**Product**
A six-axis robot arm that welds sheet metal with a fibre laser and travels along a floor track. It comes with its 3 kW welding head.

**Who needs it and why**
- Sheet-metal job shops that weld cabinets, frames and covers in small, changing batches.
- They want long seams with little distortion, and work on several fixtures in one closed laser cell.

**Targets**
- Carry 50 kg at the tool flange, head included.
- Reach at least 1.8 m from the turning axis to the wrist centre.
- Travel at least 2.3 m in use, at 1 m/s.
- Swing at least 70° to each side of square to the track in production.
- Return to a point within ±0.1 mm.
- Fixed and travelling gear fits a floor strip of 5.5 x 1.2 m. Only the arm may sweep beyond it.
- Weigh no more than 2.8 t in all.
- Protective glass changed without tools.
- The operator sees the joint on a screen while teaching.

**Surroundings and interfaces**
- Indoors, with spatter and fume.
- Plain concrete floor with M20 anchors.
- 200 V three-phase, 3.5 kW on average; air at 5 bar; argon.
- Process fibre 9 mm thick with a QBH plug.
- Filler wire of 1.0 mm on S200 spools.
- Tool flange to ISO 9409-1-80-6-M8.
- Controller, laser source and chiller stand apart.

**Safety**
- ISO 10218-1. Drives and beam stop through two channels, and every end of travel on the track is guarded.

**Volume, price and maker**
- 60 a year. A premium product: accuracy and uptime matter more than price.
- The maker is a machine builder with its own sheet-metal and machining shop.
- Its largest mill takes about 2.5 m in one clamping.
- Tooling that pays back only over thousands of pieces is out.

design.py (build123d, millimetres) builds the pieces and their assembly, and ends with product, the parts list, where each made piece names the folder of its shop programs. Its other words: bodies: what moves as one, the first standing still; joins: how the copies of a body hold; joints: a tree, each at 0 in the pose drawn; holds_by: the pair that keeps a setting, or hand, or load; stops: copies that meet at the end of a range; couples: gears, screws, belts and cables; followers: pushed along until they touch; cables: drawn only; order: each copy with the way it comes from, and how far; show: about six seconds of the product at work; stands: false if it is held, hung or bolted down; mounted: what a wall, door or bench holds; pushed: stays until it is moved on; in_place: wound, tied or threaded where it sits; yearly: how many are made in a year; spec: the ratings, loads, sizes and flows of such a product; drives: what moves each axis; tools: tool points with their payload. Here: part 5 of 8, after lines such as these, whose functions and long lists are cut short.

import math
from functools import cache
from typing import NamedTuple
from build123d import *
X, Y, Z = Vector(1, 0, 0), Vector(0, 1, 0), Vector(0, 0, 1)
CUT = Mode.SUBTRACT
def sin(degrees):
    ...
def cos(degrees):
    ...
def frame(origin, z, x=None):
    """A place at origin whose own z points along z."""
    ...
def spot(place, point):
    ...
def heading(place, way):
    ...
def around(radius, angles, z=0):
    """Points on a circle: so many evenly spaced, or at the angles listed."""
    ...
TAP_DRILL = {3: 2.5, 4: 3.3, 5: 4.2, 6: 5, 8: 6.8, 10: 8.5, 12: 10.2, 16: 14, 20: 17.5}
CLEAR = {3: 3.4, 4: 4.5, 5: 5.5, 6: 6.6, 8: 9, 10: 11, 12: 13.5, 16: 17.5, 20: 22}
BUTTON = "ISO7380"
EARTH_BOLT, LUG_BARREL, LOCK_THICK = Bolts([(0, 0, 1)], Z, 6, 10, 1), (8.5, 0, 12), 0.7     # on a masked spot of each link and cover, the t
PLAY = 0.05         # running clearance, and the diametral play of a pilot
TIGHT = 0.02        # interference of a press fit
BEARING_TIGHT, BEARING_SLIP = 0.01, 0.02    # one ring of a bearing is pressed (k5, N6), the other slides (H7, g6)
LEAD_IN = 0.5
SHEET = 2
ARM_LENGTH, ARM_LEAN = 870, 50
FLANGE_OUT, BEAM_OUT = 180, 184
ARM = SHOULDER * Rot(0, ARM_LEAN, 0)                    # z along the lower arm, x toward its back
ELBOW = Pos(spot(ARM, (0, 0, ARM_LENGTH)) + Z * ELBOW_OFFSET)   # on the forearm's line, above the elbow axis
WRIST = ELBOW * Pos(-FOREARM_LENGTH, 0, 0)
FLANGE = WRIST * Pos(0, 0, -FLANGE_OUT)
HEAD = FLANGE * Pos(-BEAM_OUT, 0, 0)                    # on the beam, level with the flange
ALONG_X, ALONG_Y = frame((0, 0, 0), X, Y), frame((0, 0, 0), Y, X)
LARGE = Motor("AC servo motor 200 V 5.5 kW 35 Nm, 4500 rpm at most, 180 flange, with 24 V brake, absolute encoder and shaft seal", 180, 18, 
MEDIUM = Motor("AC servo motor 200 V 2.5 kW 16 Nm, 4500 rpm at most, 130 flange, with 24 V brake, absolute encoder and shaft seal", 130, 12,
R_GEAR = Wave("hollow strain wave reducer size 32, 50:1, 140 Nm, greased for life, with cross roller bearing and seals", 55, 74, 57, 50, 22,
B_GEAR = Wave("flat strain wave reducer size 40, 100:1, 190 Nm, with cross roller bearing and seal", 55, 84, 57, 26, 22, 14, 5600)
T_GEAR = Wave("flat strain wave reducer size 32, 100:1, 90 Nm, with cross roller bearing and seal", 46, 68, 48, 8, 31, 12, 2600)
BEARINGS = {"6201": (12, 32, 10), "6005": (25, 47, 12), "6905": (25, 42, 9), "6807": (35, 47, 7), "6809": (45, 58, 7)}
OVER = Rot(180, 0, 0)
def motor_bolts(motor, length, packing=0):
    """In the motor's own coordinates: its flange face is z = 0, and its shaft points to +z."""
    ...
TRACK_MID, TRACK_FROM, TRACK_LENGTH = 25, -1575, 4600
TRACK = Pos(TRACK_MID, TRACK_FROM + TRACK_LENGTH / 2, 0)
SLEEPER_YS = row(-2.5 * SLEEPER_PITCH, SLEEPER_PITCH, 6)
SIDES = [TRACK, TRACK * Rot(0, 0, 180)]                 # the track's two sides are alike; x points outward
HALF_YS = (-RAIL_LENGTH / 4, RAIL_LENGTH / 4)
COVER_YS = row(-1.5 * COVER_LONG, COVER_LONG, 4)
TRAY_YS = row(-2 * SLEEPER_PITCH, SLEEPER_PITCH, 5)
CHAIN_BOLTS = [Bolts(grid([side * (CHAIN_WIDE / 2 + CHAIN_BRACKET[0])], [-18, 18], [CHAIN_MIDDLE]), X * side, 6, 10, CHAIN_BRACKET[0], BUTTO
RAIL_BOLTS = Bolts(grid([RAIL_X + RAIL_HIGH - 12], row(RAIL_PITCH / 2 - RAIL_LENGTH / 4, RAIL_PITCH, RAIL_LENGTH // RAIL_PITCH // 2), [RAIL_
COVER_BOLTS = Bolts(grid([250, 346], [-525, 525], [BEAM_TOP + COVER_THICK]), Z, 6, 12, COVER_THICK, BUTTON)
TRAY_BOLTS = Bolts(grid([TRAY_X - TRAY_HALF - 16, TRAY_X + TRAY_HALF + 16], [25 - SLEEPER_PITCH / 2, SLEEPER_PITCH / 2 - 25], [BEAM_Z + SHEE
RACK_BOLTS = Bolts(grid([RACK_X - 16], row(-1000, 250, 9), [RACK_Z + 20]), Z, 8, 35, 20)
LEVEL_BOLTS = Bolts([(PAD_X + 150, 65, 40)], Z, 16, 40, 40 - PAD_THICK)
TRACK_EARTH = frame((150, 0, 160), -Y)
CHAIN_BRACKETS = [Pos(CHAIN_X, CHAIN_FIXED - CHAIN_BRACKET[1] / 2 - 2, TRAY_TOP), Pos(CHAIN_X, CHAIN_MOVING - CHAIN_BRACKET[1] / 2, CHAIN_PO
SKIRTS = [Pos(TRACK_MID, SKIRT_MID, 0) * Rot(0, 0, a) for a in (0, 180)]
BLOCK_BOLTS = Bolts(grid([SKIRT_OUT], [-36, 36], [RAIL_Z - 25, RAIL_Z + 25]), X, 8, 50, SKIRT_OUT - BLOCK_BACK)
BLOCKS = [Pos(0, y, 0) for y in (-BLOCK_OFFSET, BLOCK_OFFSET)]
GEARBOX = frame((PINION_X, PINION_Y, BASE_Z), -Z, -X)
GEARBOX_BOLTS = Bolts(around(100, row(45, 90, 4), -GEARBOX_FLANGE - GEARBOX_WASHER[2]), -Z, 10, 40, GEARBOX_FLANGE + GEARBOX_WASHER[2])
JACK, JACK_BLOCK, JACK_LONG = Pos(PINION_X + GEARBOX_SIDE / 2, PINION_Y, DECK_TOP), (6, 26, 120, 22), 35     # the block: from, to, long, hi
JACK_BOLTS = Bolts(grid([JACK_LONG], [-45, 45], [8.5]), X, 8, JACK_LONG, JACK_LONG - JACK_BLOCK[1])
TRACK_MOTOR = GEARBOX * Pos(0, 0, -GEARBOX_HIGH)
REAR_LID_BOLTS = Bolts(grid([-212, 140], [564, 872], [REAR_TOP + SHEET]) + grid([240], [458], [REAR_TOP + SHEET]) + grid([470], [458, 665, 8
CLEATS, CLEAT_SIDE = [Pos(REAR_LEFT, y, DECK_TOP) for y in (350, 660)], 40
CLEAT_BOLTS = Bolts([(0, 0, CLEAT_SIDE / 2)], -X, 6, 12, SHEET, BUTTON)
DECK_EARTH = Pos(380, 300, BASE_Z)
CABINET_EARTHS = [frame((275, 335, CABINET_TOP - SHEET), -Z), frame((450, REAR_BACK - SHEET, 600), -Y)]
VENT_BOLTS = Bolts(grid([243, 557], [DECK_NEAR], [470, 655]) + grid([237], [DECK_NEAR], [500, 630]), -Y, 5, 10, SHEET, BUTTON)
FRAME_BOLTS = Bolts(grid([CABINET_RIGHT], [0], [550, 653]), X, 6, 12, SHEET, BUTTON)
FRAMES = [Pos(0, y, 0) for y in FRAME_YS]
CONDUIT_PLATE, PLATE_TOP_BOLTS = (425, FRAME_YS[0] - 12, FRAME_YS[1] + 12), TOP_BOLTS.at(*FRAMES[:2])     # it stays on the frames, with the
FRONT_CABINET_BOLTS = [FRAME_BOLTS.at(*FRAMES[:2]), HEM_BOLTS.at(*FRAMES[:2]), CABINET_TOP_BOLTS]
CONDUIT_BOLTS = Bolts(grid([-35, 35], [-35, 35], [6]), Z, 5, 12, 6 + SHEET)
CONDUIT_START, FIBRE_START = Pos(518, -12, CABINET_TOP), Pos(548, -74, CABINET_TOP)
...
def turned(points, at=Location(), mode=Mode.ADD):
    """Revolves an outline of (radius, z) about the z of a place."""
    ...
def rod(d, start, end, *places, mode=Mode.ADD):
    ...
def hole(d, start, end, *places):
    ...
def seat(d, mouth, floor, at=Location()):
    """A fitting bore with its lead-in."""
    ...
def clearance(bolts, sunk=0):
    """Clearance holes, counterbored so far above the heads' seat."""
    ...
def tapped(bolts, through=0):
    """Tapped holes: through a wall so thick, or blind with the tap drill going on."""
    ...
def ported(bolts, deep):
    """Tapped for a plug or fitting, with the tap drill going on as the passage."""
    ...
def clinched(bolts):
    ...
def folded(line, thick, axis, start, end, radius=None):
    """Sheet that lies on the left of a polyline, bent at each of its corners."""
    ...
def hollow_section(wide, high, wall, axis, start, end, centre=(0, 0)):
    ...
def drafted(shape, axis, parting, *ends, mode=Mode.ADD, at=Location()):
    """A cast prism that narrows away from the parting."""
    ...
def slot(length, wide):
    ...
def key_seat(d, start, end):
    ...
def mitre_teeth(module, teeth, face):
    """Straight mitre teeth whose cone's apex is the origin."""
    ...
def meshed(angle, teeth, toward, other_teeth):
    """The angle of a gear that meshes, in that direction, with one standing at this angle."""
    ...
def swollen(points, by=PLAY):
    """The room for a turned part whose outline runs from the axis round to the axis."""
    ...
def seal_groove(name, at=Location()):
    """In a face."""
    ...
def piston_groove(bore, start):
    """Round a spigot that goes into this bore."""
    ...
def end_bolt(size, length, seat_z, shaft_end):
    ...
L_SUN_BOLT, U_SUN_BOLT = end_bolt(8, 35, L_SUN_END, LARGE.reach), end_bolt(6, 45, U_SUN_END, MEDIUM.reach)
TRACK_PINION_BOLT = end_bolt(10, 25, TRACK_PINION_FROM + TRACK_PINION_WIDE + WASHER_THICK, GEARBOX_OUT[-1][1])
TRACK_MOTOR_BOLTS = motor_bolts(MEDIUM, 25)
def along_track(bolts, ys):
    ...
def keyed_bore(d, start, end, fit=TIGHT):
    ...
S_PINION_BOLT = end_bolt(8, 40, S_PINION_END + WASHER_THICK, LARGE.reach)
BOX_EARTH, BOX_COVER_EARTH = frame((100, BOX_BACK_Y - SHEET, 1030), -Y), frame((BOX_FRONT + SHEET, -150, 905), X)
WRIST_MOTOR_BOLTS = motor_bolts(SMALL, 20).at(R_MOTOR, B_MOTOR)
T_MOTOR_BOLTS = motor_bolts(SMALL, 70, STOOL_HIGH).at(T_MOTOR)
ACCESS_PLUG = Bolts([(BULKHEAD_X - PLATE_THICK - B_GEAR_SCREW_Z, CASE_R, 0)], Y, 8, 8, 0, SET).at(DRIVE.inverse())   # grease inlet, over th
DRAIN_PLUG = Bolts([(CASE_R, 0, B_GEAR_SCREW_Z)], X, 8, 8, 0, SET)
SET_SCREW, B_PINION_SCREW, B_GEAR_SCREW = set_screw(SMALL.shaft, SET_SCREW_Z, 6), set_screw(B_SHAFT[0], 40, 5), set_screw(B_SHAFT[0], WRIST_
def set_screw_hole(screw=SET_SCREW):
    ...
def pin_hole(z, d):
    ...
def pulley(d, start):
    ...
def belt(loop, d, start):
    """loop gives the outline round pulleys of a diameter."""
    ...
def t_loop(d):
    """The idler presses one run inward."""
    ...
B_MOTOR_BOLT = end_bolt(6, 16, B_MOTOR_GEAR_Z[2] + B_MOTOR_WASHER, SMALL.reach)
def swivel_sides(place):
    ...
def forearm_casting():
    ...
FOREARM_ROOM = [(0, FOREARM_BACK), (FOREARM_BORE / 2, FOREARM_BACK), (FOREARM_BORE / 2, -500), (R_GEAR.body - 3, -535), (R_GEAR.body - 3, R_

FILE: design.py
@cache
def make_forearm():
    with BuildPart() as part:
        add(forearm_casting())
        turned(FOREARM_ROOM, ALONG_X, CUT)
        seat(CASE_SPIGOT[0], FOREARM_BACK, FOREARM_BACK - CASE_SPIGOT[1] - 2, ALONG_X)
        seat(2 * R_GEAR.body, 0, -R_GEAR.depth - 2, R_SEAT)
        tapped(FOREARM_BOLTS.at(DRIVE), FOREARM_FLANGE)
        tapped(R_CASE_BOLTS.at(R_SEAT))
        tapped(CHANNEL_BOLTS)
        tapped(R_MARK_BOLTS)
    return part.part


@cache
def make_forearm_channel():
    face = CHANNEL_Y - CHANNEL_THICK
    with BuildPart() as part:
        folded([(face + 22, CHANNEL_HALF + 22), (face, CHANNEL_HALF), (face, -CHANNEL_HALF), (face + 22, -CHANNEL_HALF - 22)], CHANNEL_THICK, "x", *CHANNEL_X)
        for left, right in ((CHANNEL_X[0], -526), (-292, CHANNEL_X[1])):
            for side in (-1, 1):
                block(left, right, face, 0, side * (CHANNEL_HALF - 3), side * 60, CUT)
        clearance(CHANNEL_BOLTS)
        hole(6, -CHANNEL_THICK, 0, frame((sum(CHANNEL_X) / 2, face, 0), -Y))    # for a cable tie
    return part.part


@cache
def make_r_mark():
    with BuildPart() as part:
        prism(rectangle(-612, -573, -13, 13, 2), "y", CHANNEL_Y - CHANNEL_THICK, CHANNEL_Y)
        clearance(R_MARK_BOLTS)
    return part.part


# ================================================================ wrist
R_ON_WRIST = WRIST.inverse() * ELBOW * R_SEAT
NOSE = BEARINGS["6809"][0]


@cache
def wrist_casting():
    with BuildPart() as part:
        turned([(0, WRIST_FRONT), (CAP_R, WRIST_FRONT), (CAP_R + 1, 0), (NECK_R, 60), (NECK_R, WRIST_BACK - 30, 3), (WRIST_FLANGE - 1, WRIST_BACK - 25), (WRIST_FLANGE, WRIST_BACK), (0, WRIST_BACK)], ALONG_X)
        turned([(0, BARREL_NEAR), (BARREL_R - 6, BARREL_NEAR), (BARREL_R - 5, 0), (BARREL_R - 5, 28, 8), (66, 42, 6), (66, B_SEAT_Y - B_FLANGE - 1, 2), (B_GEAR.flange, B_SEAT_Y - B_FLANGE, 2), (B_GEAR.flange, B_SEAT_Y), (0, B_SEAT_Y)], ALONG_Y)
        rod(NOSE + BEARING_TIGHT, NOSE_END, BARREL_NEAR, ALONG_Y)
        drafted(rectangle(*B_MARK_PAD[:2], B_MARK_Y - 3, -60), "z", 0, -B_MARK_PAD[2], B_MARK_PAD[2])
    return part.part


@cache
def make_wrist_base():
    with BuildPart() as part:
        add(wrist_casting())
        block(0, WRIST_BACK, B_MARK_Y - 5, B_MARK_Y, -WRIST_FLANGE, WRIST_FLANGE, CUT, Pos(WRIST_BACK / 2, 0, 0))
        turned(rectangle(WRIST_HEADS[0], 90, WRIST_HEADS[1] - 12, WRIST_HEADS[1]), ALONG_X, CUT)
        hole(2 * CAP_R + 1, WRIST_FRONT - 20, WRIST_FRONT, ALONG_X)
        seat(WRIST_ROOM, WRIST_FRONT, B_HUB_END - 4, ALONG_X)
        seat(BEARINGS["6005"][1] + BEARING_SLIP, B_HUB_END - 4, B_HUB_END + BEARINGS["6005"][2], ALONG_X)
        hole(NECK_BORE, 0, WRIST_BACK, ALONG_X)
        seat(2 * R_GEAR.output, WRIST_BACK, WRIST_BACK - 2, ALONG_X)
        seat(2 * B_GEAR.body, B_SEAT_Y, B_SEAT_Y - B_GEAR.depth - 1, ALONG_Y)
        hole(WRIST_ROOM + 2, 14, B_SEAT_Y, ALONG_Y)
        seat(BEARINGS["6201"][1] + BEARING_SLIP, NOSE_END, -STUB_COLLAR[0] + BEARINGS["6201"][2], ALONG_Y)
        hole(MITRE_WAY, NOSE_END, 0, ALONG_Y)
        clearance(R_OUT_BOLTS.at(R_ON_WRIST))
        tapped(B_CASE_BOLTS.at(B_SEAT), B_FLANGE + 1)
        tapped(CAP_BOLTS)
        tapped(KEEPER_BOLTS)
        tapped(B_MARK_BOLTS)
    return part.part


CAP = [(0, WRIST_FRONT - CAP_THICK), (CAP_R - 1, WRIST_FRONT - CAP_THICK), (CAP_R, WRIST_FRONT - CAP_THICK + 1), (CAP_R, WRIST_FRONT), ((WRIST_ROOM - PLAY) / 2, WRIST_FRONT), ((WRIST_ROOM - PLAY) / 2, WRIST_FRONT + 4.5), ((WRIST_ROOM - PLAY) / 2 - LEAD_IN, WRIST_FRONT + 5), (0, WRIST_FRONT + 5)]
CAP_GROOVE = WRIST_FRONT + 0.9


@cache
def make_wrist_cap():
    with BuildPart() as part:
        turned(CAP)
        piston_groove(WRIST_ROOM, CAP_GROOVE)
        clearance(CAP_BOLTS.at(ALONG_X.inverse()))
        tapped(CAP_PLUGS.at(ALONG_X.inverse()), CAP[-1][1] - CAP[0][1])
    return part.part


@cache
def make_keeper():
    with BuildPart() as part:
        rod(NOSE + 3, NOSE_END - SHEET, NOSE_END, ALONG_Y)
        hole(28, NOSE_END - SHEET, NOSE_END, ALONG_Y)
        clearance(KEEPER_BOLTS)
    return part.part


@cache
def make_b_mark():
    face = B_MARK_Y - CHANNEL_THICK
    with BuildPart() as part:
        folded([(92, face + 16), (104, face), (WRIST_BACK - 4, face)], CHANNEL_THICK, "z", -17, 17)
        clearance(B_MARK_BOLTS)
    return part.part


@cache
def make_t_mitre():
    with BuildPart() as part:
        rod(22, mitre_teeth(*T_MITRE) - 0.5, T_HUB_END)
        hole(T_SHAFT + TIGHT, 0, T_HUB_END)
        pin_hole(T_PIN_Z, 22)
    return part.part


@cache
def make_b_pinion():
    with BuildPart() as part:
        rod(40, mitre_teeth(*B_MITRE) - 0.5, B_HUB_END - 1)
        rod(31, B_HUB_END - 1, B_HUB_END)
        keyed_bore(B_SHAFT[0], 0, B_HUB_END)
        set_screw_hole(B_PINION_SCREW)
    return part.part


@cache
def make_b_wheel():
    with BuildPart() as part:
        rod(30, mitre_teeth(*B_MITRE) - 0.5, B_SEAT_Y - B_GEAR.depth - 1)
        hole(15 + TIGHT, 0, B_SEAT_Y)
        pin_hole(B_PIN_Z, 30)
    return part.part


STUB_KEY = (73, 16)
STUB_BOLT = end_bolt(5, 10, STUB_Z[1] + 0.5 + 1.5, STUB_Z[1])._replace(kind=BUTTON)
STUB_JOURNAL = T_SHAFT + BEARING_TIGHT


def stub_outline(stock=0):
    radius, (start, end), (one, other) = STUB_JOURNAL / 2, STUB_Z, STUB_COLLAR
    return [(0, start), (radius - LEAD_IN, start), (radius + stock, start + LEAD_IN + stock), (radius + stock, one), (8, one),
            (8, other), (radius + stock, other), (radius + stock, end - LEAD_IN - stock), (radius - LEAD_IN, end), (0, end)]


@cache
def make_stub_shaft():
    with BuildPart() as part:
        turned(stub_outline())
        pin_hole(T_PIN_Z, T_SHAFT)
        key_seat(T_SHAFT, STUB_KEY[0], sum(STUB_KEY))
        tapped(STUB_BOLT)
    return part.part


@cache
def make_t_pulley():
    with BuildPart() as part:
        pulley(PULLEY_D, STUB_Z[1] + 0.5 - 18)
        rod(18, -NOSE_END, STUB_Z[1] - 10)
        keyed_bore(T_SHAFT, -NOSE_END, STUB_Z[1] + 1)
    return part.part


@cache
def make_t_belt():
    with BuildPart() as part:
        belt(t_loop, PULLEY_D, STUB_Z[1] + 0.5 - 18)
    return part.part


IDLER_PIN, IDLER_Z = 12, (7.5, 25.5)


@cache
def make_idler_hub():
    """Turned about its screw, it tensions the belt."""
    with BuildPart() as part:
        rod(IDLER_PIN + 2, 0, IDLER_HIGH)
        turned(rectangle(IDLER_PIN / 2, IDLER_PIN, IDLER_Z[0] - PLAY, IDLER_Z[1] + PLAY), mode=CUT)
        clearance(IDLER_BOLT)
    return part.part


LOWER_STUB = frame((0, 0, -LOWER_AXIS), Y)


@cache
def make_bend_housing():
    hump_half, hump_far, hump_top = T_HUMP
    with BuildPart() as part:
        with BuildSketch() as plan:
            Circle(T_DRUM)
            with Locations((0, T_NEAR)):
                Rectangle(2 * T_LUG, BEND_ARM_Y[0] - T_NEAR, align=(Align.CENTER, Align.MIN))
                Rectangle(2 * T_DRUM, T_DRUM, align=(Align.CENTER, Align.MAX), mode=CUT)
            fillet([v for v in plan.vertices() if abs(math.hypot(v.X, v.Y) - T_DRUM) < 0.01 and abs(abs(v.X) - T_LUG) < 0.01], 9)
        prism(plan.sketch, "z", T_UNDER, T_TOP)
        prism([(-hump_half, T_NEAR), (hump_half, T_NEAR), (hump_half, hump_far, 20), (-hump_half, hump_far, 20)], "z", T_TOP, hump_top)
        seat(2 * T_GEAR.body, 0, -T_GEAR.depth - 1, T_SEAT)
        hole(T_ROOM, T_UNDER, hump_top - 7)
        seat(BEARINGS["6201"][1] + BEARING_SLIP, T_NEAR, -STUB_COLLAR[0] + BEARINGS["6201"][2], LOWER_STUB)
        hole(MITRE_WAY, T_NEAR, -8, LOWER_STUB)
        hole(SMALL_DOWEL - TIGHT, -DOWEL_DEEP, 0, *BEND_DOWELS)
        for bolts in (T_CASE_BOLTS.at(T_SEAT), BEND_ARM_BOLTS, BELT_CASE_BOLTS):
            tapped(bolts)
        for bolts in BEND_PLUGS:
            ported(bolts, T_DRUM - T_ROOM / 2 + 1)
    return part.part


@cache
def make_bend_arm():
    edge = around(BEND_ARM_R, [-10])[0]
    with BuildPart() as part:
        rod(2 * BEND_ARM_R, *BEND_ARM_Y, ALONG_Y)
        prism([(-edge[0], edge[1]), edge[:2], (T_LUG, T_UNDER + 1, 10), (-T_LUG, T_UNDER + 1, 10)], "y", *BEND_ARM_Y)
        seat(2 * B_GEAR.output, BEND_ARM_Y[0], BEND_ARM_Y[0] + 2, ALONG_Y)
        hole(SMALL_DOWEL + TIGHT, 0, DOWEL_DEEP + 1, *BEND_DOWELS)
        clearance(B_OUT_BOLTS.at(B_SEAT), 9)
        clearance(BEND_ARM_BOLTS, 9)
    return part.part


@cache
def make_belt_case():
    with BuildPart() as part:
        prism(BELT_CASE, "y", T_NEAR, BELT_CASE_Y)
        prism(Pos(0, -LOWER_AXIS / 2) * Rot(0, 0, 90) * slot(LOWER_AXIS + 2 * BELT_ROOM, 2 * BELT_ROOM), "y", BELT_FLOOR, BELT_CASE_Y, CUT)
        hole(IDLER_ROOM, 0, BELT_FLOOR - BELT_CASE_Y, IDLER)
        tapped(IDLER_BOLT.at(IDLER), T_NEAR - BELT_FLOOR)
        seat(BEARINGS["6809"][1] + BEARING_SLIP, T_NEAR, NOSE_END, ALONG_Y)
        hole(BELT_CASE_WAYS[0], T_NEAR, BELT_FLOOR, ALONG_Y)
        seat(BEARINGS["6201"][1] + BEARING_SLIP, T_NEAR, NOSE_END, LOWER_STUB)
        hole(BELT_CASE_WAYS[1], T_NEAR, BELT_FLOOR, LOWER_STUB)
        clearance(BELT_CASE_BOLTS, 16)
        tapped(BELT_COVER_BOLTS)
        tapped(T_MARK_BOLT)
    return part.part


@cache
def make_t_mark():
    with BuildPart() as part:
        folded(T_MARK, CHANNEL_THICK, "x", *T_MARK_X)
        clearance(T_MARK_BOLT)
    return part.part


BELT_COVER_ROOM, BELT_COVER_DEEP = (LOWER_AXIS + 46, 46, 22), 7
BELT_MIDDLE = frame((0, BELT_CASE_Y, -LOWER_AXIS / 2), Y, Z)


@cache
def belt_cover_casting():
    with BuildPart() as part:
        prism(BELT_CASE, "y", BELT_CASE_Y, BELT_CASE_Y - 12, taper=2)
        prism([(x * 0.9, z + 4 * (z < 0) - 10 * (z > 0), 8) for x, z, r in BELT_CASE], "y", BELT_CASE_Y - 12, BELT_CASE_Y - 15, taper=30)
        prism(rectangle(-22, 22, -120, -92, 10), "y", BELT_CASE_Y - 15, BELT_CASE_Y - BELT_COVER_HIGH, taper=20)
    return part.part


@cache
def make_belt_cover():
    with BuildPart() as part:
        add(belt_cover_casting())
        prism(centred(*BELT_COVER_ROOM), "z", 0, -BELT_COVER_DEEP, CUT, at=BELT_MIDDLE)
        clearance(BELT_COVER_BOLTS, 10)
    return part.part


TOOL = [(0, 0), (TOOL_R - 1, 0), (TOOL_R, 1), (TOOL_R, TOOL_THICK - LEAD_IN), (TOOL_R - LEAD_IN, TOOL_THICK),
        *[((TOOL_SPIGOT[0] - BEARING_SLIP) / 2 - less, TOOL_THICK + z) for less, z in ((0, 0), (0, TOOL_SPIGOT[1] - LEAD_IN), (LEAD_IN, TOOL_SPIGOT[1]))], (0, TOOL_THICK + TOOL_SPIGOT[1])]


@cache
def make_tool_flange():
    with BuildPart() as part:
        turned(TOOL)
        seat(TOOL_PILOT, 0, TOOL_PILOT_DEEP)
        hole(8 - TIGHT, 0, TOOL_THICK, Pos(TOOL_DOWEL))
        tapped(TOOL_BOLTS, TOOL_THICK)
        clearance(TOOL_OUT_BOLTS, 7)
    return part.part


# ================================================================ head
PLUNGER = [(0, PLUNGER_Z), (PLUNGER_R, PLUNGER_Z), (PLUNGER_R, -54), (PLUNGER_R + 8, -54), (PLUNGER_R + 8, -46), (0, -46)]
PLUNGER_WAYS = around(40, 6, PLUNGER_Z)


@cache
def make_sensor_case():
    with BuildPart() as part:
        turned([(0, 5), (TOOL_PILOT / 2 - PLAY, 5), (TOOL_PILOT / 2 - PLAY, 0), (SENSOR_R, 0, 2), (SENSOR_R, -SENSOR_HIGH, 2), (0, -SENSOR_HIGH)])
        for z in (-9, 8 - SENSOR_HIGH):         # the seams of its two lids
            turned(rectangle(SENSOR_R - 1, SENSOR_R, z, z + 1), mode=CUT)
        block(-52, -26, -92, -60, -52, -30)     # its switch's plug
        turned([(0, -SENSOR_HIGH), (PLUNGER_R + PLAY, -SENSOR_HIGH), (PLUNGER_R + PLAY, -54), (PLUNGER_R + 8 + PLAY, -54), (PLUNGER_R + 8 + PLAY, -46 + SENSOR_STROKE), (0, -46 + SENSOR_STROKE)], mode=CUT)
        clearance(TOOL_BOLTS, 20)
        hole(8 + TIGHT, -9, 0, Pos(TOOL_DOWEL))
    return part.part


@cache
def make_sensor_plunger():
    with BuildPart() as part:
        turned(PLUNGER)
        hole(14, 0, 40, *[Pos(p) for p in PLUNGER_WAYS])
        hole(SMALL_DOWEL + TIGHT, ADAPTER_THICK, ADAPTER_THICK + DOWEL_DEEP, *ADAPTER_DOWELS)
        tapped(ADAPTER_BOLTS)
    return part.part


ADAPTER = [(0, BRACKET_TOP), (PLUNGER_R - LEAD_IN, BRACKET_TOP), (PLUNGER_R, BRACKET_TOP + LEAD_IN), (PLUNGER_R, PLUNGER_Z - LEAD_IN), (PLUNGER_R - LEAD_IN, PLUNGER_Z), (0, PLUNGER_Z)]


@cache
def make_adapter():
    with BuildPart() as part:
        turned(ADAPTER)
        hole(SMALL_DOWEL - TIGHT, 0, ADAPTER_THICK, *ADAPTER_DOWELS)
        clearance(ADAPTER_BOLTS)
        clearance(BRACKET_TOP_BOLTS, 7)
    return part.part


ON_FLANGE = Pos(BEAM_OUT, 0, 0)


@cache
def make_head_bracket():
    front, back = BLOCK_HALF + BRACKET_FLANGE, BEAM_OUT + 58
    with BuildPart() as part:
        prism([(BLOCK_HALF, BLOCK_Z[0]), (back - 28, BLOCK_Z[0], 4), (back, BRACKET_TOP - 16, 4), (back, BRACKET_TOP), (BLOCK_HALF, BRACKET_TOP)], "y", -BRACKET_HALF, BRACKET_HALF)
        block(BLOCK_HALF, front, -BLOCK_HALF, BLOCK_HALF, BLOCK_Z[0], BRACKET_TOP)
        for side in (-1, 1):
            prism(rectangle(front + 12, BEAM_OUT - 42, BLOCK_Z[0] + 10, BRACKET_TOP - 10, 11), "y", side * 6, side * BRACKET_HALF, CUT)
        for bolts in (BRACKET_TOP_BOLTS.at(ON_FLANGE), MANIFOLD_BOLTS):
            tapped(bolts)
        hole(SMALL_DOWEL + TIGHT, -DOWEL_DEEP, 0, *[ON_FLANGE * place for place in ADAPTER_DOWELS])
        hole(SMALL_DOWEL + TIGHT, 0, BRACKET_FLANGE, *BRACKET_DOWELS)
        clearance(BRACKET_FRONT_BOLTS)
    return part.part


@cache
def make_head_block():
    with BuildPart() as part:
        prism(rectangle(-BLOCK_HALF, BLOCK_HALF, -BLOCK_HALF, BLOCK_HALF, 5), "z", *BLOCK_Z)
        seat(HEAD_PILOT, *BLOCK_Z)
        seat(HEAD_PILOT, *BLOCK_Z[::-1])
        hole(SMALL_DOWEL - TIGHT, -DOWEL_DEEP, 0, *BRACKET_DOWELS)
        for bolts in (WEAVE_BOLTS, WINDOW_BOLTS, BRACKET_FRONT_BOLTS, CAMERA_ARM_BOLTS):
            tapped(bolts)
    return part.part


def barrel(start, end, turn):
    """Its square upper flange is turned to leave the lower one's screws free."""
    half = BARREL_D / 2 + 1
    rod(BARREL_FLANGE, start, start + BARREL_LIP)
    rod(BARREL_D, start, end)
    prism(rectangle(-half, half, -half, half, 5), "z", end - 16, end, at=Rot(0, 0, turn))


WEAVE_ROTOR = [(0, BLOCK_Z[1] + 6), (22, BLOCK_Z[1] + 6), (22, -66), (27, -66), (27, -40), (22, -40), (22, LOWER_DECK_Z - 4), (0, LOWER_DECK_Z - 4)]
LENS_D, WEDGE_Z = 38, LOWER_DECK_Z - 14


@cache
def make_weave_motor():
    with BuildPart() as part:
        barrel(BLOCK_Z[1], LOWER_DECK_Z, 45)
        rod(HEAD_PILOT - PLAY, BLOCK_Z[1] - 3, BLOCK_Z[1])
        turned(swollen(WEAVE_ROTOR), mode=CUT)
        hole(BEAM_WAY, BLOCK_Z[1] - 3, LOWER_DECK_Z)
        clearance(WEAVE_BOLTS)
        tapped(FOCUS_BOLTS)
    return part.part


@cache
def make_weave_rotor():
    with BuildPart() as part:
        turned(WEAVE_ROTOR)
        hole(LENS_D - 2, BLOCK_Z[1], LOWER_DECK_Z)
        hole(LENS_D + PLAY, WEDGE_Z, LOWER_DECK_Z)
    return part.part


@cache
def make_lens(bulge):
    """Convex; with no bulge, a wedge of half a degree."""
    with BuildPart() as part:
        rod(LENS_D, 0, 5)
        if bulge:
            turned([(0, 5), (LENS_D / 2, 5), (LENS_D / 4, 5 + 0.75 * bulge, 40), (0, 5 + bulge)])
        else:
            block(-30, 30, -30, 30, 0, 3, CUT, Pos(0, 0, 4.5) * Rot(0, 0.5, 0))
    return part.part


FOCUS_SLIDE, FOCUS_RING = 50, 30


@cache
def make_focus_barrel():
    with BuildPart() as part:
        barrel(LOWER_DECK_Z + HEAD_PLATE, UPPER_DECK_Z, 0)
        block(-15, 15, 28, 62, 40, 150, at=Rot(0, 0, -135))     # its motor
        hole(BEAM_WAY, LOWER_DECK_Z, UPPER_DECK_Z)
        hole(FOCUS_SLIDE + 2 * PLAY, FOCUS_Z - FOCUS_STROKE, FOCUS_Z + FOCUS_RING + FOCUS_STROKE)
        block(0, 29 + PLAY, -4 - PLAY, 4 + PLAY, FOCUS_Z - FOCUS_STROKE, FOCUS_Z + FOCUS_RING + FOCUS_STROKE, CUT, Rot(0, 0, 45))
        clearance(FOCUS_BOLTS)
        tapped(COLLIMATOR_BOLTS)
    return part.part


@cache
def make_focus_slide():
    with BuildPart() as part:
        rod(FOCUS_SLIDE, FOCUS_Z, FOCUS_Z + FOCUS_RING)
        block(20, 29, -4, 4, FOCUS_Z, FOCUS_Z + FOCUS_RING, at=Rot(0, 0, 45))
        hole(LENS_D - 2, FOCUS_Z, FOCUS_Z + FOCUS_RING)
        hole(LENS_D + PLAY, FOCUS_Z + 10, FOCUS_Z + FOCUS_RING)
    return part.part


@cache
def make_collimator():
    top = TOWER_Z + TOWER_HIGH + HEAD_PLATE
    with BuildPart() as part:
        turned([(0, TOWER_Z), (BARREL_FLANGE / 2, TOWER_Z), (BARREL_FLANGE / 2, TOWER_Z + BARREL_LIP), (BARREL_D / 2 - 2, TOWER_Z + BARREL_LIP), (BARREL_D / 2 - 2, top - 20), (19, top - 14), (19, top + 18), (0, top + 18)])
        turned([(0, TOWER_Z), (18, TOWER_Z), (18, TOWER_Z + 20), (6, top - 10), (6, top + 18), (0, top + 18)], mode=CUT)
        clearance(COLLIMATOR_BOLTS)
    return part.part


def both_sides(bolts):
    return [bolts, bolts._replace(points=[(x, -y, z) for x, y, z in bolts.points], way=-bolts.way)]


SKIN_IN = SKIN_HALF - SKIN


@cache
def make_lower_deck():
    front = SKIN_FRONT[0] + SKIN + 0.5
    with BuildPart() as part:
        prism([(76, -SKIN_IN, 5), (76, SKIN_IN, 5), (front + SKIN_CORNER, SKIN_IN, 5), (front, SKIN_IN - SKIN_CORNER, 5), (front, SKIN_CORNER - SKIN_IN, 5), (front + SKIN_CORNER, -SKIN_IN, 5)], "z", LOWER_DECK_Z, LOWER_DECK_Z + HEAD_PLATE)
        hole(BEAM_WAY, LOWER_DECK_Z, 0)
        hole(26, LOWER_DECK_Z, 0, *[Pos(*way) for way in DECK_WAYS])
        clearance(FOCUS_BOLTS)
        tapped(BOARD_BOLTS.at(HEAD_BOARD), HEAD_PLATE)
        for bolts in both_sides(LOWER_SKIN_BOLTS):
            tapped(bolts)
    return part.part

@cache
def make_upper_deck():
    with BuildPart() as part:
        prism(rectangle(SKIN_FRONT[1] + SKIN + 0.5, TOWER_SIDE / 2, -SKIN_IN, SKIN_IN, 3), "z", UPPER_DECK_Z, TOWER_Z)
        hole(BEAM_WAY, UPPER_DECK_Z, TOWER_Z)
        hole(32, UPPER_DECK_Z, TOWER_Z, Pos(*HOSE_POST))
        clearance(COLLIMATOR_BOLTS)
        tapped(TOWER_BOLTS, HEAD_PLATE)
        tapped(WIRE_ARM_BOLTS, HEAD_PLATE)
        for bolts in both_sides(UPPER_SKIN_BOLTS):
            tapped(bolts)
    return part.part


LOWER_SKIN = [(SKIN_BACK[0], SKIN_HALF), (SKIN_FRONT[0] + SKIN_CORNER, SKIN_HALF), (SKIN_FRONT[0], SKIN_HALF - SKIN_CORNER), (SKIN_FRONT[0], SKIN_CORNER - SKIN_HALF), (SKIN_FRONT[0] + SKIN_CORNER, -SKIN_HALF), (SKIN_BACK[0], -SKIN_HALF)]


@cache
def make_lower_skin():
    with BuildPart() as part:
        folded(LOWER_SKIN, SKIN, "z", LOWER_DECK_Z, SKIN_STEP - SKIN)
        block(SKIN_BACK[1], SKIN_BACK[0], -SKIN_HALF, SKIN_HALF, 32, SKIN_STEP, CUT)
        prism(rectangle(HATCH_X[0] + HATCH_LAP[0], HATCH_X[1] - HATCH_LAP[0], HATCH_Z[0] + HATCH_LAP[1], HATCH_Z[1] - HATCH_LAP[0], 4), "y", -SKIN_HALF, -SKIN_IN, CUT)
        clinched(HATCH_BOLTS)
        for bolts in both_sides(LOWER_SKIN_BOLTS):
            clearance(bolts)
    return part.part


@cache
def make_hatch():
    with BuildPart() as part:
        prism(rectangle(*HATCH_X, *HATCH_Z, 3), "y", -SKIN_HALF - SKIN, -SKIN_HALF)
        clearance(HATCH_BOLTS)
    return part.part


@cache
def make_skin_ledge():
    with BuildPart() as part:
        prism([(SKIN_FRONT[1] - 0.5, SKIN_HALF), *[(*p, 3) for p in LOWER_SKIN[1:-1]], (SKIN_FRONT[1] - 0.5, -SKIN_HALF)], "z", SKIN_STEP - SKIN, SKIN_STEP)
    return part.part


@cache
def make_upper_skin():
    with BuildPart() as part:
        folded([(SKIN_BACK[1], SKIN_HALF), (SKIN_FRONT[1], SKIN_HALF), (SKIN_FRONT[1], -SKIN_HALF), (SKIN_BACK[1], -SKIN_HALF)], SKIN, "z", SKIN_STEP - 1, TOWER_Z)
        for bolts in both_sides(UPPER_SKIN_BOLTS) + both_sides(STRIP_BOLTS):
            clearance(bolts)
    return part.part


@cache
def make_skin_strip():
    with BuildPart() as part:
        prism(rectangle(-STRIP_HALF, STRIP_HALF, SKIN_STEP - STRIP_LAP, SKIN_STEP + STRIP_LAP, 3), "y", -SKIN_IN, STRIP_THICK - SKIN_IN)
        tapped(STRIP_BOLTS, STRIP_THICK)
    return part.part


@cache
def make_tower():
    with BuildPart() as part:
        hollow_section(TOWER_SIDE, TOWER_SIDE, TOWER_WALL, "z", TOWER_Z, TOWER_Z + TOWER_HIGH)
        tapped(TOWER_PLATE_BOLTS, TOWER_WALL)
    return part.part


@cache
def make_tower_plate():
    """Blanks the tower's spare mounting holes."""
    with BuildPart() as part:
        prism(rectangle(2, TOWER_SIDE / 2 - 8, TOWER_Z + 4, TOWER_Z + TOWER_HIGH - 10, 3), "y", -TOWER_SIDE / 2 - SKIN, -TOWER_SIDE / 2)
        clearance(TOWER_PLATE_BOLTS)
    return part.part


@cache
def make_tower_cap():
    half, top = TOWER_SIDE / 2, HEAD_SWIVEL.position.Z
    with BuildPart() as part:
        prism(rectangle(-half - 3, half + 3, -half, half, 6), "z", top - HEAD_PLATE, top)
        hole(BEAM_WAY, top - HEAD_PLATE, top)
        clearance(TOWER_BOLTS)
        tapped(LUG_BOLTS.at(*swivel_sides(HEAD_SWIVEL)), HEAD_PLATE)
    return part.part


@cache
def make_hose_post():
    with BuildPart() as part:
        hollow_section(HOSE_POST_SIDE, HOSE_POST_SIDE, HOSE_POST_WALL, "z", TOWER_Z, TOWER_Z + HOSE_POST_HIGH, HOSE_POST)
    return part.part


@cache
def make_hose_collar():
    inside = HOSE_POST_SIDE / 2 - HOSE_POST_WALL + 0.3      # over its ribs
    with BuildPart() as part:
        prism(rectangle(-26, 26, -25, 24, 5), "z", 0, 14)
        prism(rectangle(-inside, inside, -inside, inside, 2), "z", -18, 0)
        hole(32, -18, 14)
    return part.part


WINDOW_END = JET_TOP - JET_PILOT
WINDOW_HOUSING = [(0, WINDOW_END), (WINDOW_R - 1, WINDOW_END), (WINDOW_R, WINDOW_END + 1), (WINDOW_R, BLOCK_Z[0] - 10), (WINDOW_FLANGE - LEAD_IN, BLOCK_Z[0] - 10), (WINDOW_FLANGE, BLOCK_Z[0] - 10 + LEAD_IN), (WINDOW_FLANGE, BLOCK_Z[0]),
                  *[((HEAD_PILOT - PLAY) / 2 - less, BLOCK_Z[0] + z) for less, z in ((0, 0), (0, 3 - LEAD_IN), (LEAD_IN, 3))], (0, BLOCK_Z[0] + 3)]
WINDOW_THICK, WINDOW_WAY, JET_WAY = 3, 26, 32
WINDOW_Z, WINDOW_SEAT = DRAWER_TOP - WINDOW_THICK, (WINDOW_D + 0.6, WINDOW_THICK + 0.3)     # the seat: diameter, depth
DRAWER_SLOT = (DRAWER_WIDE + 11, DRAWER_THICK + DRAWER_LIFT, 5.5)
DRAWER_AT = frame((0, 0, DRAWER_TOP - DRAWER_SLOT[1] / 2), -Y)
DRAWER_GROOVES = {"Window": Pos(0, 0, WINDOW_Z) * OVER, "Drawer": Pos(0, 0, DRAWER_TOP) * OVER}
GAP_PLAN, GAPS = (WINDOW_FLANGE + 10, GAP_WIDE, 9), [Rot(0, 0, a) * Pos(WINDOW_FLANGE / 2, 0) for a in VENT_ANGLES]


@cache
def make_window_housing():
    with BuildPart() as part:
        turned(WINDOW_HOUSING)
        hole(WINDOW_WAY, WINDOW_END, BLOCK_Z[0] + 3)
        hole(JET_WAY, WINDOW_END, DRAWER_AT.position.Z)
        seat(2 * JET_R + PLAY, WINDOW_END, JET_TOP)
        prism(centred(*DRAWER_SLOT), "z", -WINDOW_FLANGE, WINDOW_FLANGE, CUT, at=DRAWER_AT)
        for place in GAPS:
            prism(centred(*GAP_PLAN), "z", WINDOW_END, GAP_TOP, CUT, at=place)
        clearance(WINDOW_BOLTS)
        tapped(JET_BOLTS)
        tapped(DRAWER_BOLTS, BLOCK_Z[0] - DRAWER_TOP)
    return part.part


@cache
def make_window_drawer():
    """Both O-rings lie in grooves, outside the beam's way: one presses the glass up, the other seals against the housing."""
    with BuildPart() as part:
        prism(centred(DRAWER_WIDE, DRAWER_LONG, 8), "z", DRAWER_TOP - DRAWER_THICK, DRAWER_TOP)
        seat(WINDOW_SEAT[0], DRAWER_TOP, DRAWER_TOP - WINDOW_SEAT[1])
        hole(WINDOW_WAY, DRAWER_TOP - DRAWER_THICK, DRAWER_TOP)
        for name, place in DRAWER_GROOVES.items():
            seal_groove(name, place)
        clearance(DRAWER_BOLTS)
    return part.part


@cache
def make_drawer_knob():
    shank = DRAWER_BOLTS.size / 2
    with BuildPart() as part:
        turned([(0, -DRAWER_BOLTS.length), (shank, -DRAWER_BOLTS.length), (shank, 0), (4, 0), (4, 6), (8, 6), (8, 9.5, 0.5), (0, 9.5)])
    return part.part


@cache
def make_window():
    with BuildPart() as part:
        rod(WINDOW_D, 0, WINDOW_THICK)
    return part.part


JET = [(0, JET_Z), (JET_FLANGE - 1, JET_Z), (JET_FLANGE, JET_Z + 1), (JET_FLANGE, JET_Z + JET_LIP), (JET_R, JET_Z + JET_LIP), (JET_R, JET_TOP - LEAD_IN), (JET_R - LEAD_IN, JET_TOP), (0, JET_TOP)]
JET_BORE, JET_THREAD = 22.5, 19
JET_WAYS = [(FITTING.at(JET_PORTS[0]), JET_R - PLENUM_X + 4), (FITTING.at(JET_PORTS[1]), JET_FLANGE - JET_BORE / 2 + 1)]
JET_VENTS = [Rot(0, 0, a) * frame((JET_R, 0, JET_HOLE_Z), X) for a in VENT_ANGLES]
PLENUM, PLENUM_PLAN = Pos(PLENUM_X, 0, JET_TOP), (PLENUM_LONG, SLIT_WIDE, 3.2)
SLIT, SLIT_PLAN = Pos(PLENUM_X + PLENUM_LONG / 2 - JET_R, 0, JET_TOP), (2 * JET_R, SLIT_WIDE, 3.2)


@cache
def make_cross_jet():
    with BuildPart() as part:
        turned(JET)
        hole(JET_BORE, JET_Z, JET_TOP - BAFFLE_THICK)
        hole(BAFFLE_HOLE, JET_Z, JET_TOP)
        hole(NOZZLE_THREAD, JET_Z, JET_Z + JET_THREAD)
        hole(JET_VENT, -JET_R, 0, *JET_VENTS)
        prism(centred(*SLIT_PLAN), "z", -SLIT_HIGH, 0, CUT, at=SLIT)
        prism(centred(*PLENUM_PLAN), "z", -PLENUM_DEEP, 0, CUT, at=PLENUM)
        hole(TAP_DRILL[FITTING.size], JET_HOLE_Z - JET_TOP, 0, PLENUM)
        for way in JET_WAYS:
            ported(*way)
        tapped(HOLDER_BOLTS.at(GUIDE_SIDE), JET_LIP)
        clearance(JET_BOLTS, 6)
    return part.part


NOZZLE_TOP, NOZZLE_BORE, NOZZLE_RELIEF, GAS_HOLE = JET_Z + 16, 14, (20, 6), 3
NOZZLE_COLLAR, NOZZLE_SEAM = (23, JET_Z - 34, JET_Z - 30), (12, NOZZLE_TIP + 30, 1)     # radius, from, to; radius, from, wide
NOZZLE = [(0, NOZZLE_TIP), (8.5, NOZZLE_TIP), (12, NOZZLE_TIP + 14), (13, NOZZLE_TIP + 40), (14, JET_Z - 46), (19, NOZZLE_COLLAR[1]), NOZZLE_COLLAR[:2], NOZZLE_COLLAR[::2],
          (19, NOZZLE_COLLAR[2]), (19, JET_Z), (NOZZLE_THREAD / 2, JET_Z), (NOZZLE_THREAD / 2, NOZZLE_TOP - 1), (NOZZLE_THREAD / 2 - 1, NOZZLE_TOP), (0, NOZZLE_TOP)]
SLEEVE_D, SLEEVE_WALL, SLEEVE_SEAT, SLEEVE_END = 12, 0.5, (12.1, 6), NOZZLE_TIP + 12     # the gas runs down between sleeve and nozzle
GAS_HOLES = frame((0, -NOZZLE_RELIEF[0] / 2, JET_Z + NOZZLE_RELIEF[1] / 2), -Y)


@cache
def make_nozzle():
    floor = NOZZLE_TOP - SLEEVE_SEAT[1]
    with BuildPart() as part:
        turned(NOZZLE)
        turned(rectangle(NOZZLE_SEAM[0], NOZZLE_COLLAR[0], NOZZLE_SEAM[1], NOZZLE_SEAM[1] + NOZZLE_SEAM[2]), mode=CUT)
        turned(rectangle(NOZZLE_RELIEF[0] / 2, NOZZLE_THREAD / 2, JET_Z, JET_Z + NOZZLE_RELIEF[1]), mode=CUT)
        turned([(0, NOZZLE_TIP), (NOZZLE_BORE / 2, NOZZLE_TIP), (NOZZLE_BORE / 2, floor), (0, floor + NOZZLE_BORE / 2 * sin(20) / cos(20))], mode=CUT)
        hole(SLEEVE_SEAT[0], floor, NOZZLE_TOP)
        hole(GAS_HOLE, -NOZZLE_RELIEF[0], 0, GAS_HOLES)
    return part.part


@cache
def make_gas_sleeve():
    with BuildPart() as part:
        rod(SLEEVE_D, SLEEVE_END, NOZZLE_TOP)
        hole(SLEEVE_D - 2 * SLEEVE_WALL, SLEEVE_END, NOZZLE_TOP)
    return part.part


@cache
def make_wire_guide():
    corner = GUIDE_BEND * sin(GUIDE_ANGLE / 2) / cos(GUIDE_ANGLE / 2)
    knee = -Z * (GUIDE_LONG + corner)
    with BuildPart() as part:
        with BuildLine() as path:
            FilletPolyline((0, 0, 0), knee, knee - Vector(sin(GUIDE_ANGLE), 0, cos(GUIDE_ANGLE)) * (corner + GUIDE_TIP), radius=GUIDE_BEND)
        with BuildSketch() as section:
            Circle(GUIDE_D / 2)
            Circle(GUIDE_D / 2 - GUIDE_WALL, mode=CUT)
        sweep(section.sketch, path.wire())
    return part.part


GUIDE_BORE, GUIDE_DEEP = GUIDE_D + 0.1, math.ceil(WIRE_GUIDE.position.Z - HOLDER_END) + 2     # room to set the guide's height
GUIDE_MOUTH = Pos(GUIDE_R, 0, HOLDER_END) * OVER


@cache
def make_guide_holder():
    inside, post, outside = HOLDER_X
    with BuildPart() as part:
        prism([(inside, JET_Z), (inside, JET_Z - HOLDER_LIP), (post, JET_Z - HOLDER_LIP, 5.2), (post, HOLDER_END), (outside, HOLDER_END), (outside, JET_Z)], "y", -HOLDER_HALF, HOLDER_HALF)
        hole(GUIDE_BORE, -GUIDE_DEEP, 0, GUIDE_MOUTH)
        ported(FITTING.at(GUIDE_PORT), JET_Z - HOLDER_END - GUIDE_DEEP)
        clearance(HOLDER_BOLTS)
        tapped(GUIDE_SCREWS, outside - GUIDE_R)
    return part.part


@cache
def make_manifold():
    low, high = MANIFOLD_Z
    with BuildPart() as part:
        prism([(42, MANIFOLD_NEAR, 4), (196, MANIFOLD_NEAR, 4), (196, -BRACKET_HALF), (140, -BRACKET_HALF), (140, -57, 11), (42, -57, 4)], "z", low, high)
        clearance(MANIFOLD_BOLTS, 8)
        tapped(VALVE_BOLTS.at(VALVE))
        ported(FITTING.at(*VALVE_PORTS), high - low)   # air to and from the valve
    return part.part


@cache
def make_valve():
    with BuildPart() as part:
        prism(rectangle(-28, 28, -14, 14, 3), "z", -24, 0)
        rod(26, -70, -24)
        clearance(VALVE_BOLTS)
    return part.part


@cache
def make_camera_arm():
    side, along = spot(CAMERA, (0, -CAMERA_HALF, 0)), Vector(around(1, [CAMERA_SIDE])[0])
    knee, end = side + along * ((BLOCK_HALF - side.Y) / along.Y), side + along * 34
    pivot, aim = CAMERA_BOLTS.at(CAMERA).places()
    with BuildPart() as part:
        folded([(end.X, end.Y), (knee.X, knee.Y), (0, BLOCK_HALF)], CAMERA_ARM_THICK, "z", *CAMERA_ARM_Z, 8)
        clearance(CAMERA_ARM_BOLTS)
        hole(CLEAR[CAMERA_BOLTS.size], -CAMERA_ARM_THICK, 0, pivot)
        prism(slot(10, CAMERA_ARM_THICK), "z", -CAMERA_ARM_THICK, 0, CUT, at=frame(aim.position, heading(aim, Z), heading(CAMERA, X)))
    return part.part


@cache
def make_camera():
    with BuildPart() as part:
        prism(centred(2 * CAMERA_HALF, 2 * CAMERA_HALF, 4), "z", -22, 40)
        rod(24, -28, -22)
        rod(34, -42, -28)       # hood
        hole(26, -42, -31)
        tapped(CAMERA_BOLTS)
    return part.part


@cache
def make_wire_arm():
    with BuildPart() as part:
        folded(WIRE_ARM, WIRE_ARM_THICK, "x", *WIRE_ARM_X, 8)
        clearance(WIRE_ARM_BOLTS)
        clearance(WIRE_MOTOR_BOLTS.at(WIRE_MOTOR))
    return part.part


@cache
def make_wire_puller():
    with BuildPart() as part:
        prism(rectangle(-20, 20, 0, 40, 4), "z", -24, 24)
        rod(36, 24, 100, Pos(0, 20))
        rod(12, -50, -24, Pos(0, 20))
        hole(WIRE_WAY, -50, 100, Pos(0, 20))     # the wire runs through the motor's shaft
        hole(LINER_D, 100 - LINER_SEAT, 100, Pos(0, 20))
        tapped(WIRE_MOTOR_BOLTS)
    return part.part


# ================================================================ where the copies stand
def both(bolts, *places):
    return [bolts.at(place) for place in places]


WORLD = Location()
E_DRIVE, T_ON_WRIST = ELBOW * DRIVE, WRIST * T_SEAT
S_ROTOR, L_ROTOR, U_ROTOR = S_MOTOR, ARM * frame((0, L_MOTOR_Y, 0), Y, X), ARM * frame((0, U_MOTOR_Y, ARM_LENGTH), Y, X)
IDLER_TURN = meshed(270 - DIAGONAL, B_TEETH, 180, IDLER_TEETH)
R_ROTOR, B_ROTOR = ELBOW * R_MOTOR * Rot(0, 0, 180 + 180 / R_PINION_TEETH), ELBOW * B_MOTOR * Rot(0, 0, meshed(IDLER_TURN, IDLER_TEETH, 180, B_TEETH) - 180)
B_IDLER_AT = ELBOW * B_IDLER * Rot(0, 0, IDLER_TURN)
T_LINE, B_LINE = WRIST * T_SHAFT_AT, WRIST * B_SHAFT_AT
T_ROTOR = frame((ELBOW * T_MOTOR).position, -X, -Y)
CROSS_STUB, LOW_STUB = (WRIST * place for place in STUBS)
SWIVELS = [ELBOW * ROOF_SWIVEL, HEAD * HEAD_SWIVEL]
SWIVEL_SIDES = [side for swivel in SWIVELS for side in swivel_sides(swivel)]
PIVOTS = [side * PIVOT for side in SWIVEL_SIDES]
CARRIERS = [swivel * Pos(0, 0, SWIVEL_HIGH) * Rot(0, lean, 0) for swivel, lean in zip(SWIVELS, (-18, 0))]
STAND = [Pos(0, y, 0) * side for side in SIDES for y in SLEEPER_YS]
BOARDS = [BATTERY_BOARD, HEAD * HEAD_BOARD]
COVER_EARTHS = [*CABINET_EARTHS, BOX_EARTH, ELBOW * HOOD_EARTH, BOX_COVER_EARTH]
EARTHS = [TRACK * Pos(0, TRACK_LENGTH / 2, 0) * TRACK_EARTH, DECK_EARTH, TURRET_EARTH, ARM * ARM_EARTH, ELBOW * PLATE_EARTH, *COVER_EARTHS]
STOP_MIDDLE = Pos(0, 0, STOP_TOP + STOP_THICK / 2)
GLANDS = [HOME_GLAND, FAR_GLAND]

# Socket cap screws are class 12.9. Earth screws go in dry; plugs, and screws that reach a grease room, with thread sealant; all others with thread locker.
SCREWS = {
    "Level screw": [LEVEL_BOLTS.at(*STAND)],
    "Rack screw": [along_track(RACK_BOLTS, HALF_YS).at(TRACK), JACK_BOLTS.at(JACK)],     # also the two jack screws that hold the pinion in mesh
    "Tray screw": [along_track(TRAY_BOLTS, TRAY_YS).at(TRACK), *[bolts.at(place) for place in CHAIN_BRACKETS for bolts in CHAIN_BOLTS]],     # also the drag chain's end links
    "End dog screw": both(END_DOG_BOLTS.at(END_DOG), *SIDES),
    "Rail screw": both(along_track(RAIL_BOLTS, HALF_YS), *SIDES),
    "Beam cover screw": [along_track(COVER_BOLTS, COVER_YS).at(*SIDES)],
    "Block screw": both(BLOCK_BOLTS.at(*BLOCKS), *SKIRTS),
    "Track pinion screw": [TRACK_PINION_BOLT.at(GEARBOX)],
    "Gearbox screw": [GEARBOX_BOLTS.at(GEARBOX)],
    "Track motor screw": [TRACK_MOTOR_BOLTS.at(TRACK_MOTOR)],
    "Battery board screw": [BOARD_BOLTS.at(BATTERY_BOARD)],
    "Home switch screw": [HOME_BOLTS.at(HOME_SWITCH), FAR_BOLTS],
    "Vent screw": [VENT_BOLTS],
    "Front cabinet screw": [*FRONT_CABINET_BOLTS, PLATE_TOP_BOLTS, *both(INNER_WALL_BOLTS, *INNER_WALLS)],
    "Rear cabinet screw": [FRAME_BOLTS.at(*FRAMES[2:]), CLEAT_BOLTS.at(*CLEATS)],
    "Cabinet conduit screw": [CONDUIT_BOLTS.at(CONDUIT_START)],
    "Earth screw": both(EARTH_BOLT.at(Pos(0, 0, LOCK_THICK)), *EARTHS),
    "Base clamp screw": [BASE_CLAMP_BOLTS.at(BASE_CLAMP)],
    "Turret clamp screw": [TWIST_BOLTS.at(TWIST_CLAMP)],
    "Stop dog screw": [DOG_BOLTS.at(DOG)],
    "Base bolt": [BASE_BOLTS],
    "Panel screw": [PANEL_BOLTS],
    "Socket screw": [SOCKET_BOLTS.at(*SOCKETS)],
    "S case screw": [S_CASE_BOLTS.at(S_SEAT)],
    "S output screw": [S_OUT_BOLTS.at(S_SEAT)],
    "S pinion screw": [S_PINION_BOLT.at(S_ROTOR)],
    "S motor screw": [motor_bolts(LARGE, 40).at(S_MOTOR)],
    "S grease plug": [S_PLUG_BOLTS],
    "L case screw": [L_CASE_BOLTS.at(L_SEAT)],
    "L output screw": [L_OUT_BOLTS.at(ARM * L_ON_ARM)],
    "L sun screw": [L_SUN_BOLT.at(L_ROTOR)],
    "L motor screw": [motor_bolts(LARGE, 35).at(L_MOTOR)],
    "L grease plug": [L_PLUG_BOLTS],
    "Box rail screw": [BOX_RAIL_BOLTS, JUNCTION_RAIL_BOLTS],
    "Turret box screw": [BOX_SIDE_BOLTS, BOX_BACK_BOLTS, *JUNCTION_BOLTS],
    "Turret conduit screw": [CONDUIT_BOLTS.at(CONDUIT_END)],
    "Stalk screw": [STALK_BOLTS.at(STALK_PAD)],
    "Mount screw": [HINGE_BOLTS.at(MONITOR_HINGE)],

    "Monitor screw": [VESA_BOLTS.at(MONITOR)],
    "Hub cover screw": [bolts.at(ARM * hub) for bolts, hub in zip(HUB_BOLTS, HUBS)],
    "Guard screw": [GUARD_BOLTS.at(ARM)],
    "Guard post screw": [GUARD_POST_BOLTS.at(ARM)],
    "Harness clamp screw": [HARNESS_BOLTS.at(*[ARM * place for place in HARNESS_CLAMPS]), HARNESS_BOLTS.at(ELBOW * ELBOW_CLAMP)],
    "Spool hub screw": [SPOOL_BOLTS.at(ARM * SPOOL)],
    "U case screw": [U_CASE_BOLTS.at(ELBOW * U_SEAT)],
    "U output screw": [U_OUT_BOLTS.at(ARM * U_ON_ARM)],
    "U sun screw": [U_SUN_BOLT.at(U_ROTOR)],
    "U motor screw": [motor_bolts(MEDIUM, 25).at(ELBOW * U_MOTOR)],
    "U grease plug": [U_PLUG_BOLTS.at(ELBOW)],
    "Drive case screw": [CASE_BOLTS.at(E_DRIVE)],
    "Motor plate screw": [PLATE_BOLTS.at(E_DRIVE)],
    "Wrist motor screw": [WRIST_MOTOR_BOLTS.at(ELBOW)],
    "T motor screw": [T_MOTOR_BOLTS.at(ELBOW)],
    "R set screw": [SET_SCREW.at(R_ROTOR)],
    "B motor gear screw": [B_MOTOR_BOLT.at(B_ROTOR)],
    "T set screw": [SET_SCREW.at(T_ROTOR)],
    "B pinion screw": [B_PINION_SCREW.at(B_LINE)],
    "B gear screw": [B_GEAR_SCREW.at(B_LINE)],
    "Access plug": [ACCESS_PLUG.at(E_DRIVE)],
    "Drain plug": [DRAIN_PLUG.at(E_DRIVE)],
    "Forearm screw": [FOREARM_BOLTS.at(E_DRIVE)],
    "Channel screw": [CHANNEL_BOLTS.at(ELBOW), R_MARK_BOLTS.at(ELBOW)],
    "Saddle screw": [SADDLE_BOLTS.at(ELBOW)],
    "Stay front screw": [STAY_FRONT_BOLTS.at(ELBOW)],
    "Stay back screw": [STAY_BACK_BOLTS.at(ELBOW)],
    "Elbow box screw": [HOOD_NEAR_BOLTS.at(ELBOW), HOOD_FAR_BOLTS.at(ELBOW)],
    "Roof screw": [ROOF_BOLTS.at(ELBOW)],
    "Roof lug screw": [LUG_BOLTS.at(*SWIVEL_SIDES[:2]), *[bolts.at(CARRIERS[0]) for bolts in CARRIER_BOLTS]],
    "Feeder bracket screw": [BRACKET_BOLTS.at(ELBOW)],
    "Feeder screw": [FEEDER_BOLTS.at(ELBOW * FEEDER)],
    "Feeder cover screw": [bolts.at(ELBOW * FEEDER) for bolts in (FEEDER_COVER_BOLTS, FEEDER_BACK_BOLTS)],
    "R case screw": [R_CASE_BOLTS.at(ELBOW * R_SEAT)],
    "R output screw": [R_OUT_BOLTS.at(ELBOW * R_SEAT)],
    "Cap screw": [CAP_BOLTS.at(WRIST)],
    "Cap grease plug": [CAP_PLUGS.at(WRIST)],
    "Bend grease plug": [bolts.at(WRIST) for bolts in BEND_PLUGS],
    "Keeper screw": [KEEPER_BOLTS.at(WRIST)],
    "B mark screw": [bolts.at(WRIST) for bolts in (B_MARK_BOLTS, T_MARK_BOLT)],
    "B case screw": [B_CASE_BOLTS.at(WRIST * B_SEAT)],
    "B output screw": [B_OUT_BOLTS.at(WRIST * B_SEAT)],
    "Bend arm screw": [BEND_ARM_BOLTS.at(WRIST)],
    "Belt case screw": [BELT_CASE_BOLTS.at(WRIST)],
    "Belt cover screw": [BELT_COVER_BOLTS.at(WRIST)],
    "Pulley screw": [STUB_BOLT.at(CROSS_STUB, LOW_STUB)],
    "Idler screw": [IDLER_BOLT.at(WRIST * IDLER)],
    "T case screw": [T_CASE_BOLTS.at(T_ON_WRIST)],
    "T output screw": [T_OUT_BOLTS.at(T_ON_WRIST)],
    "Sensor screw": [TOOL_BOLTS.at(FLANGE)],
    "Adapter screw": [ADAPTER_BOLTS.at(FLANGE)],
    "Bracket top screw": [BRACKET_TOP_BOLTS.at(FLANGE)],
    "Bracket front screw": [BRACKET_FRONT_BOLTS.at(HEAD)],
    "Weave screw": [WEAVE_BOLTS.at(HEAD)],
    "Focus screw": [FOCUS_BOLTS.at(HEAD)],
    "Collimator screw": [COLLIMATOR_BOLTS.at(HEAD)],
    "Tower screw": [TOWER_BOLTS.at(HEAD)],
    "Tower plate screw": [TOWER_PLATE_BOLTS.at(HEAD), *both(DISC_BOLTS.at(PIVOT_DISC), *PIVOTS)],     # also the swivels' discs
    "Hatch screw": [HATCH_BOLTS.at(HEAD), REAR_LID_BOLTS],     # the head's hatch, and the rear cabinet's lid
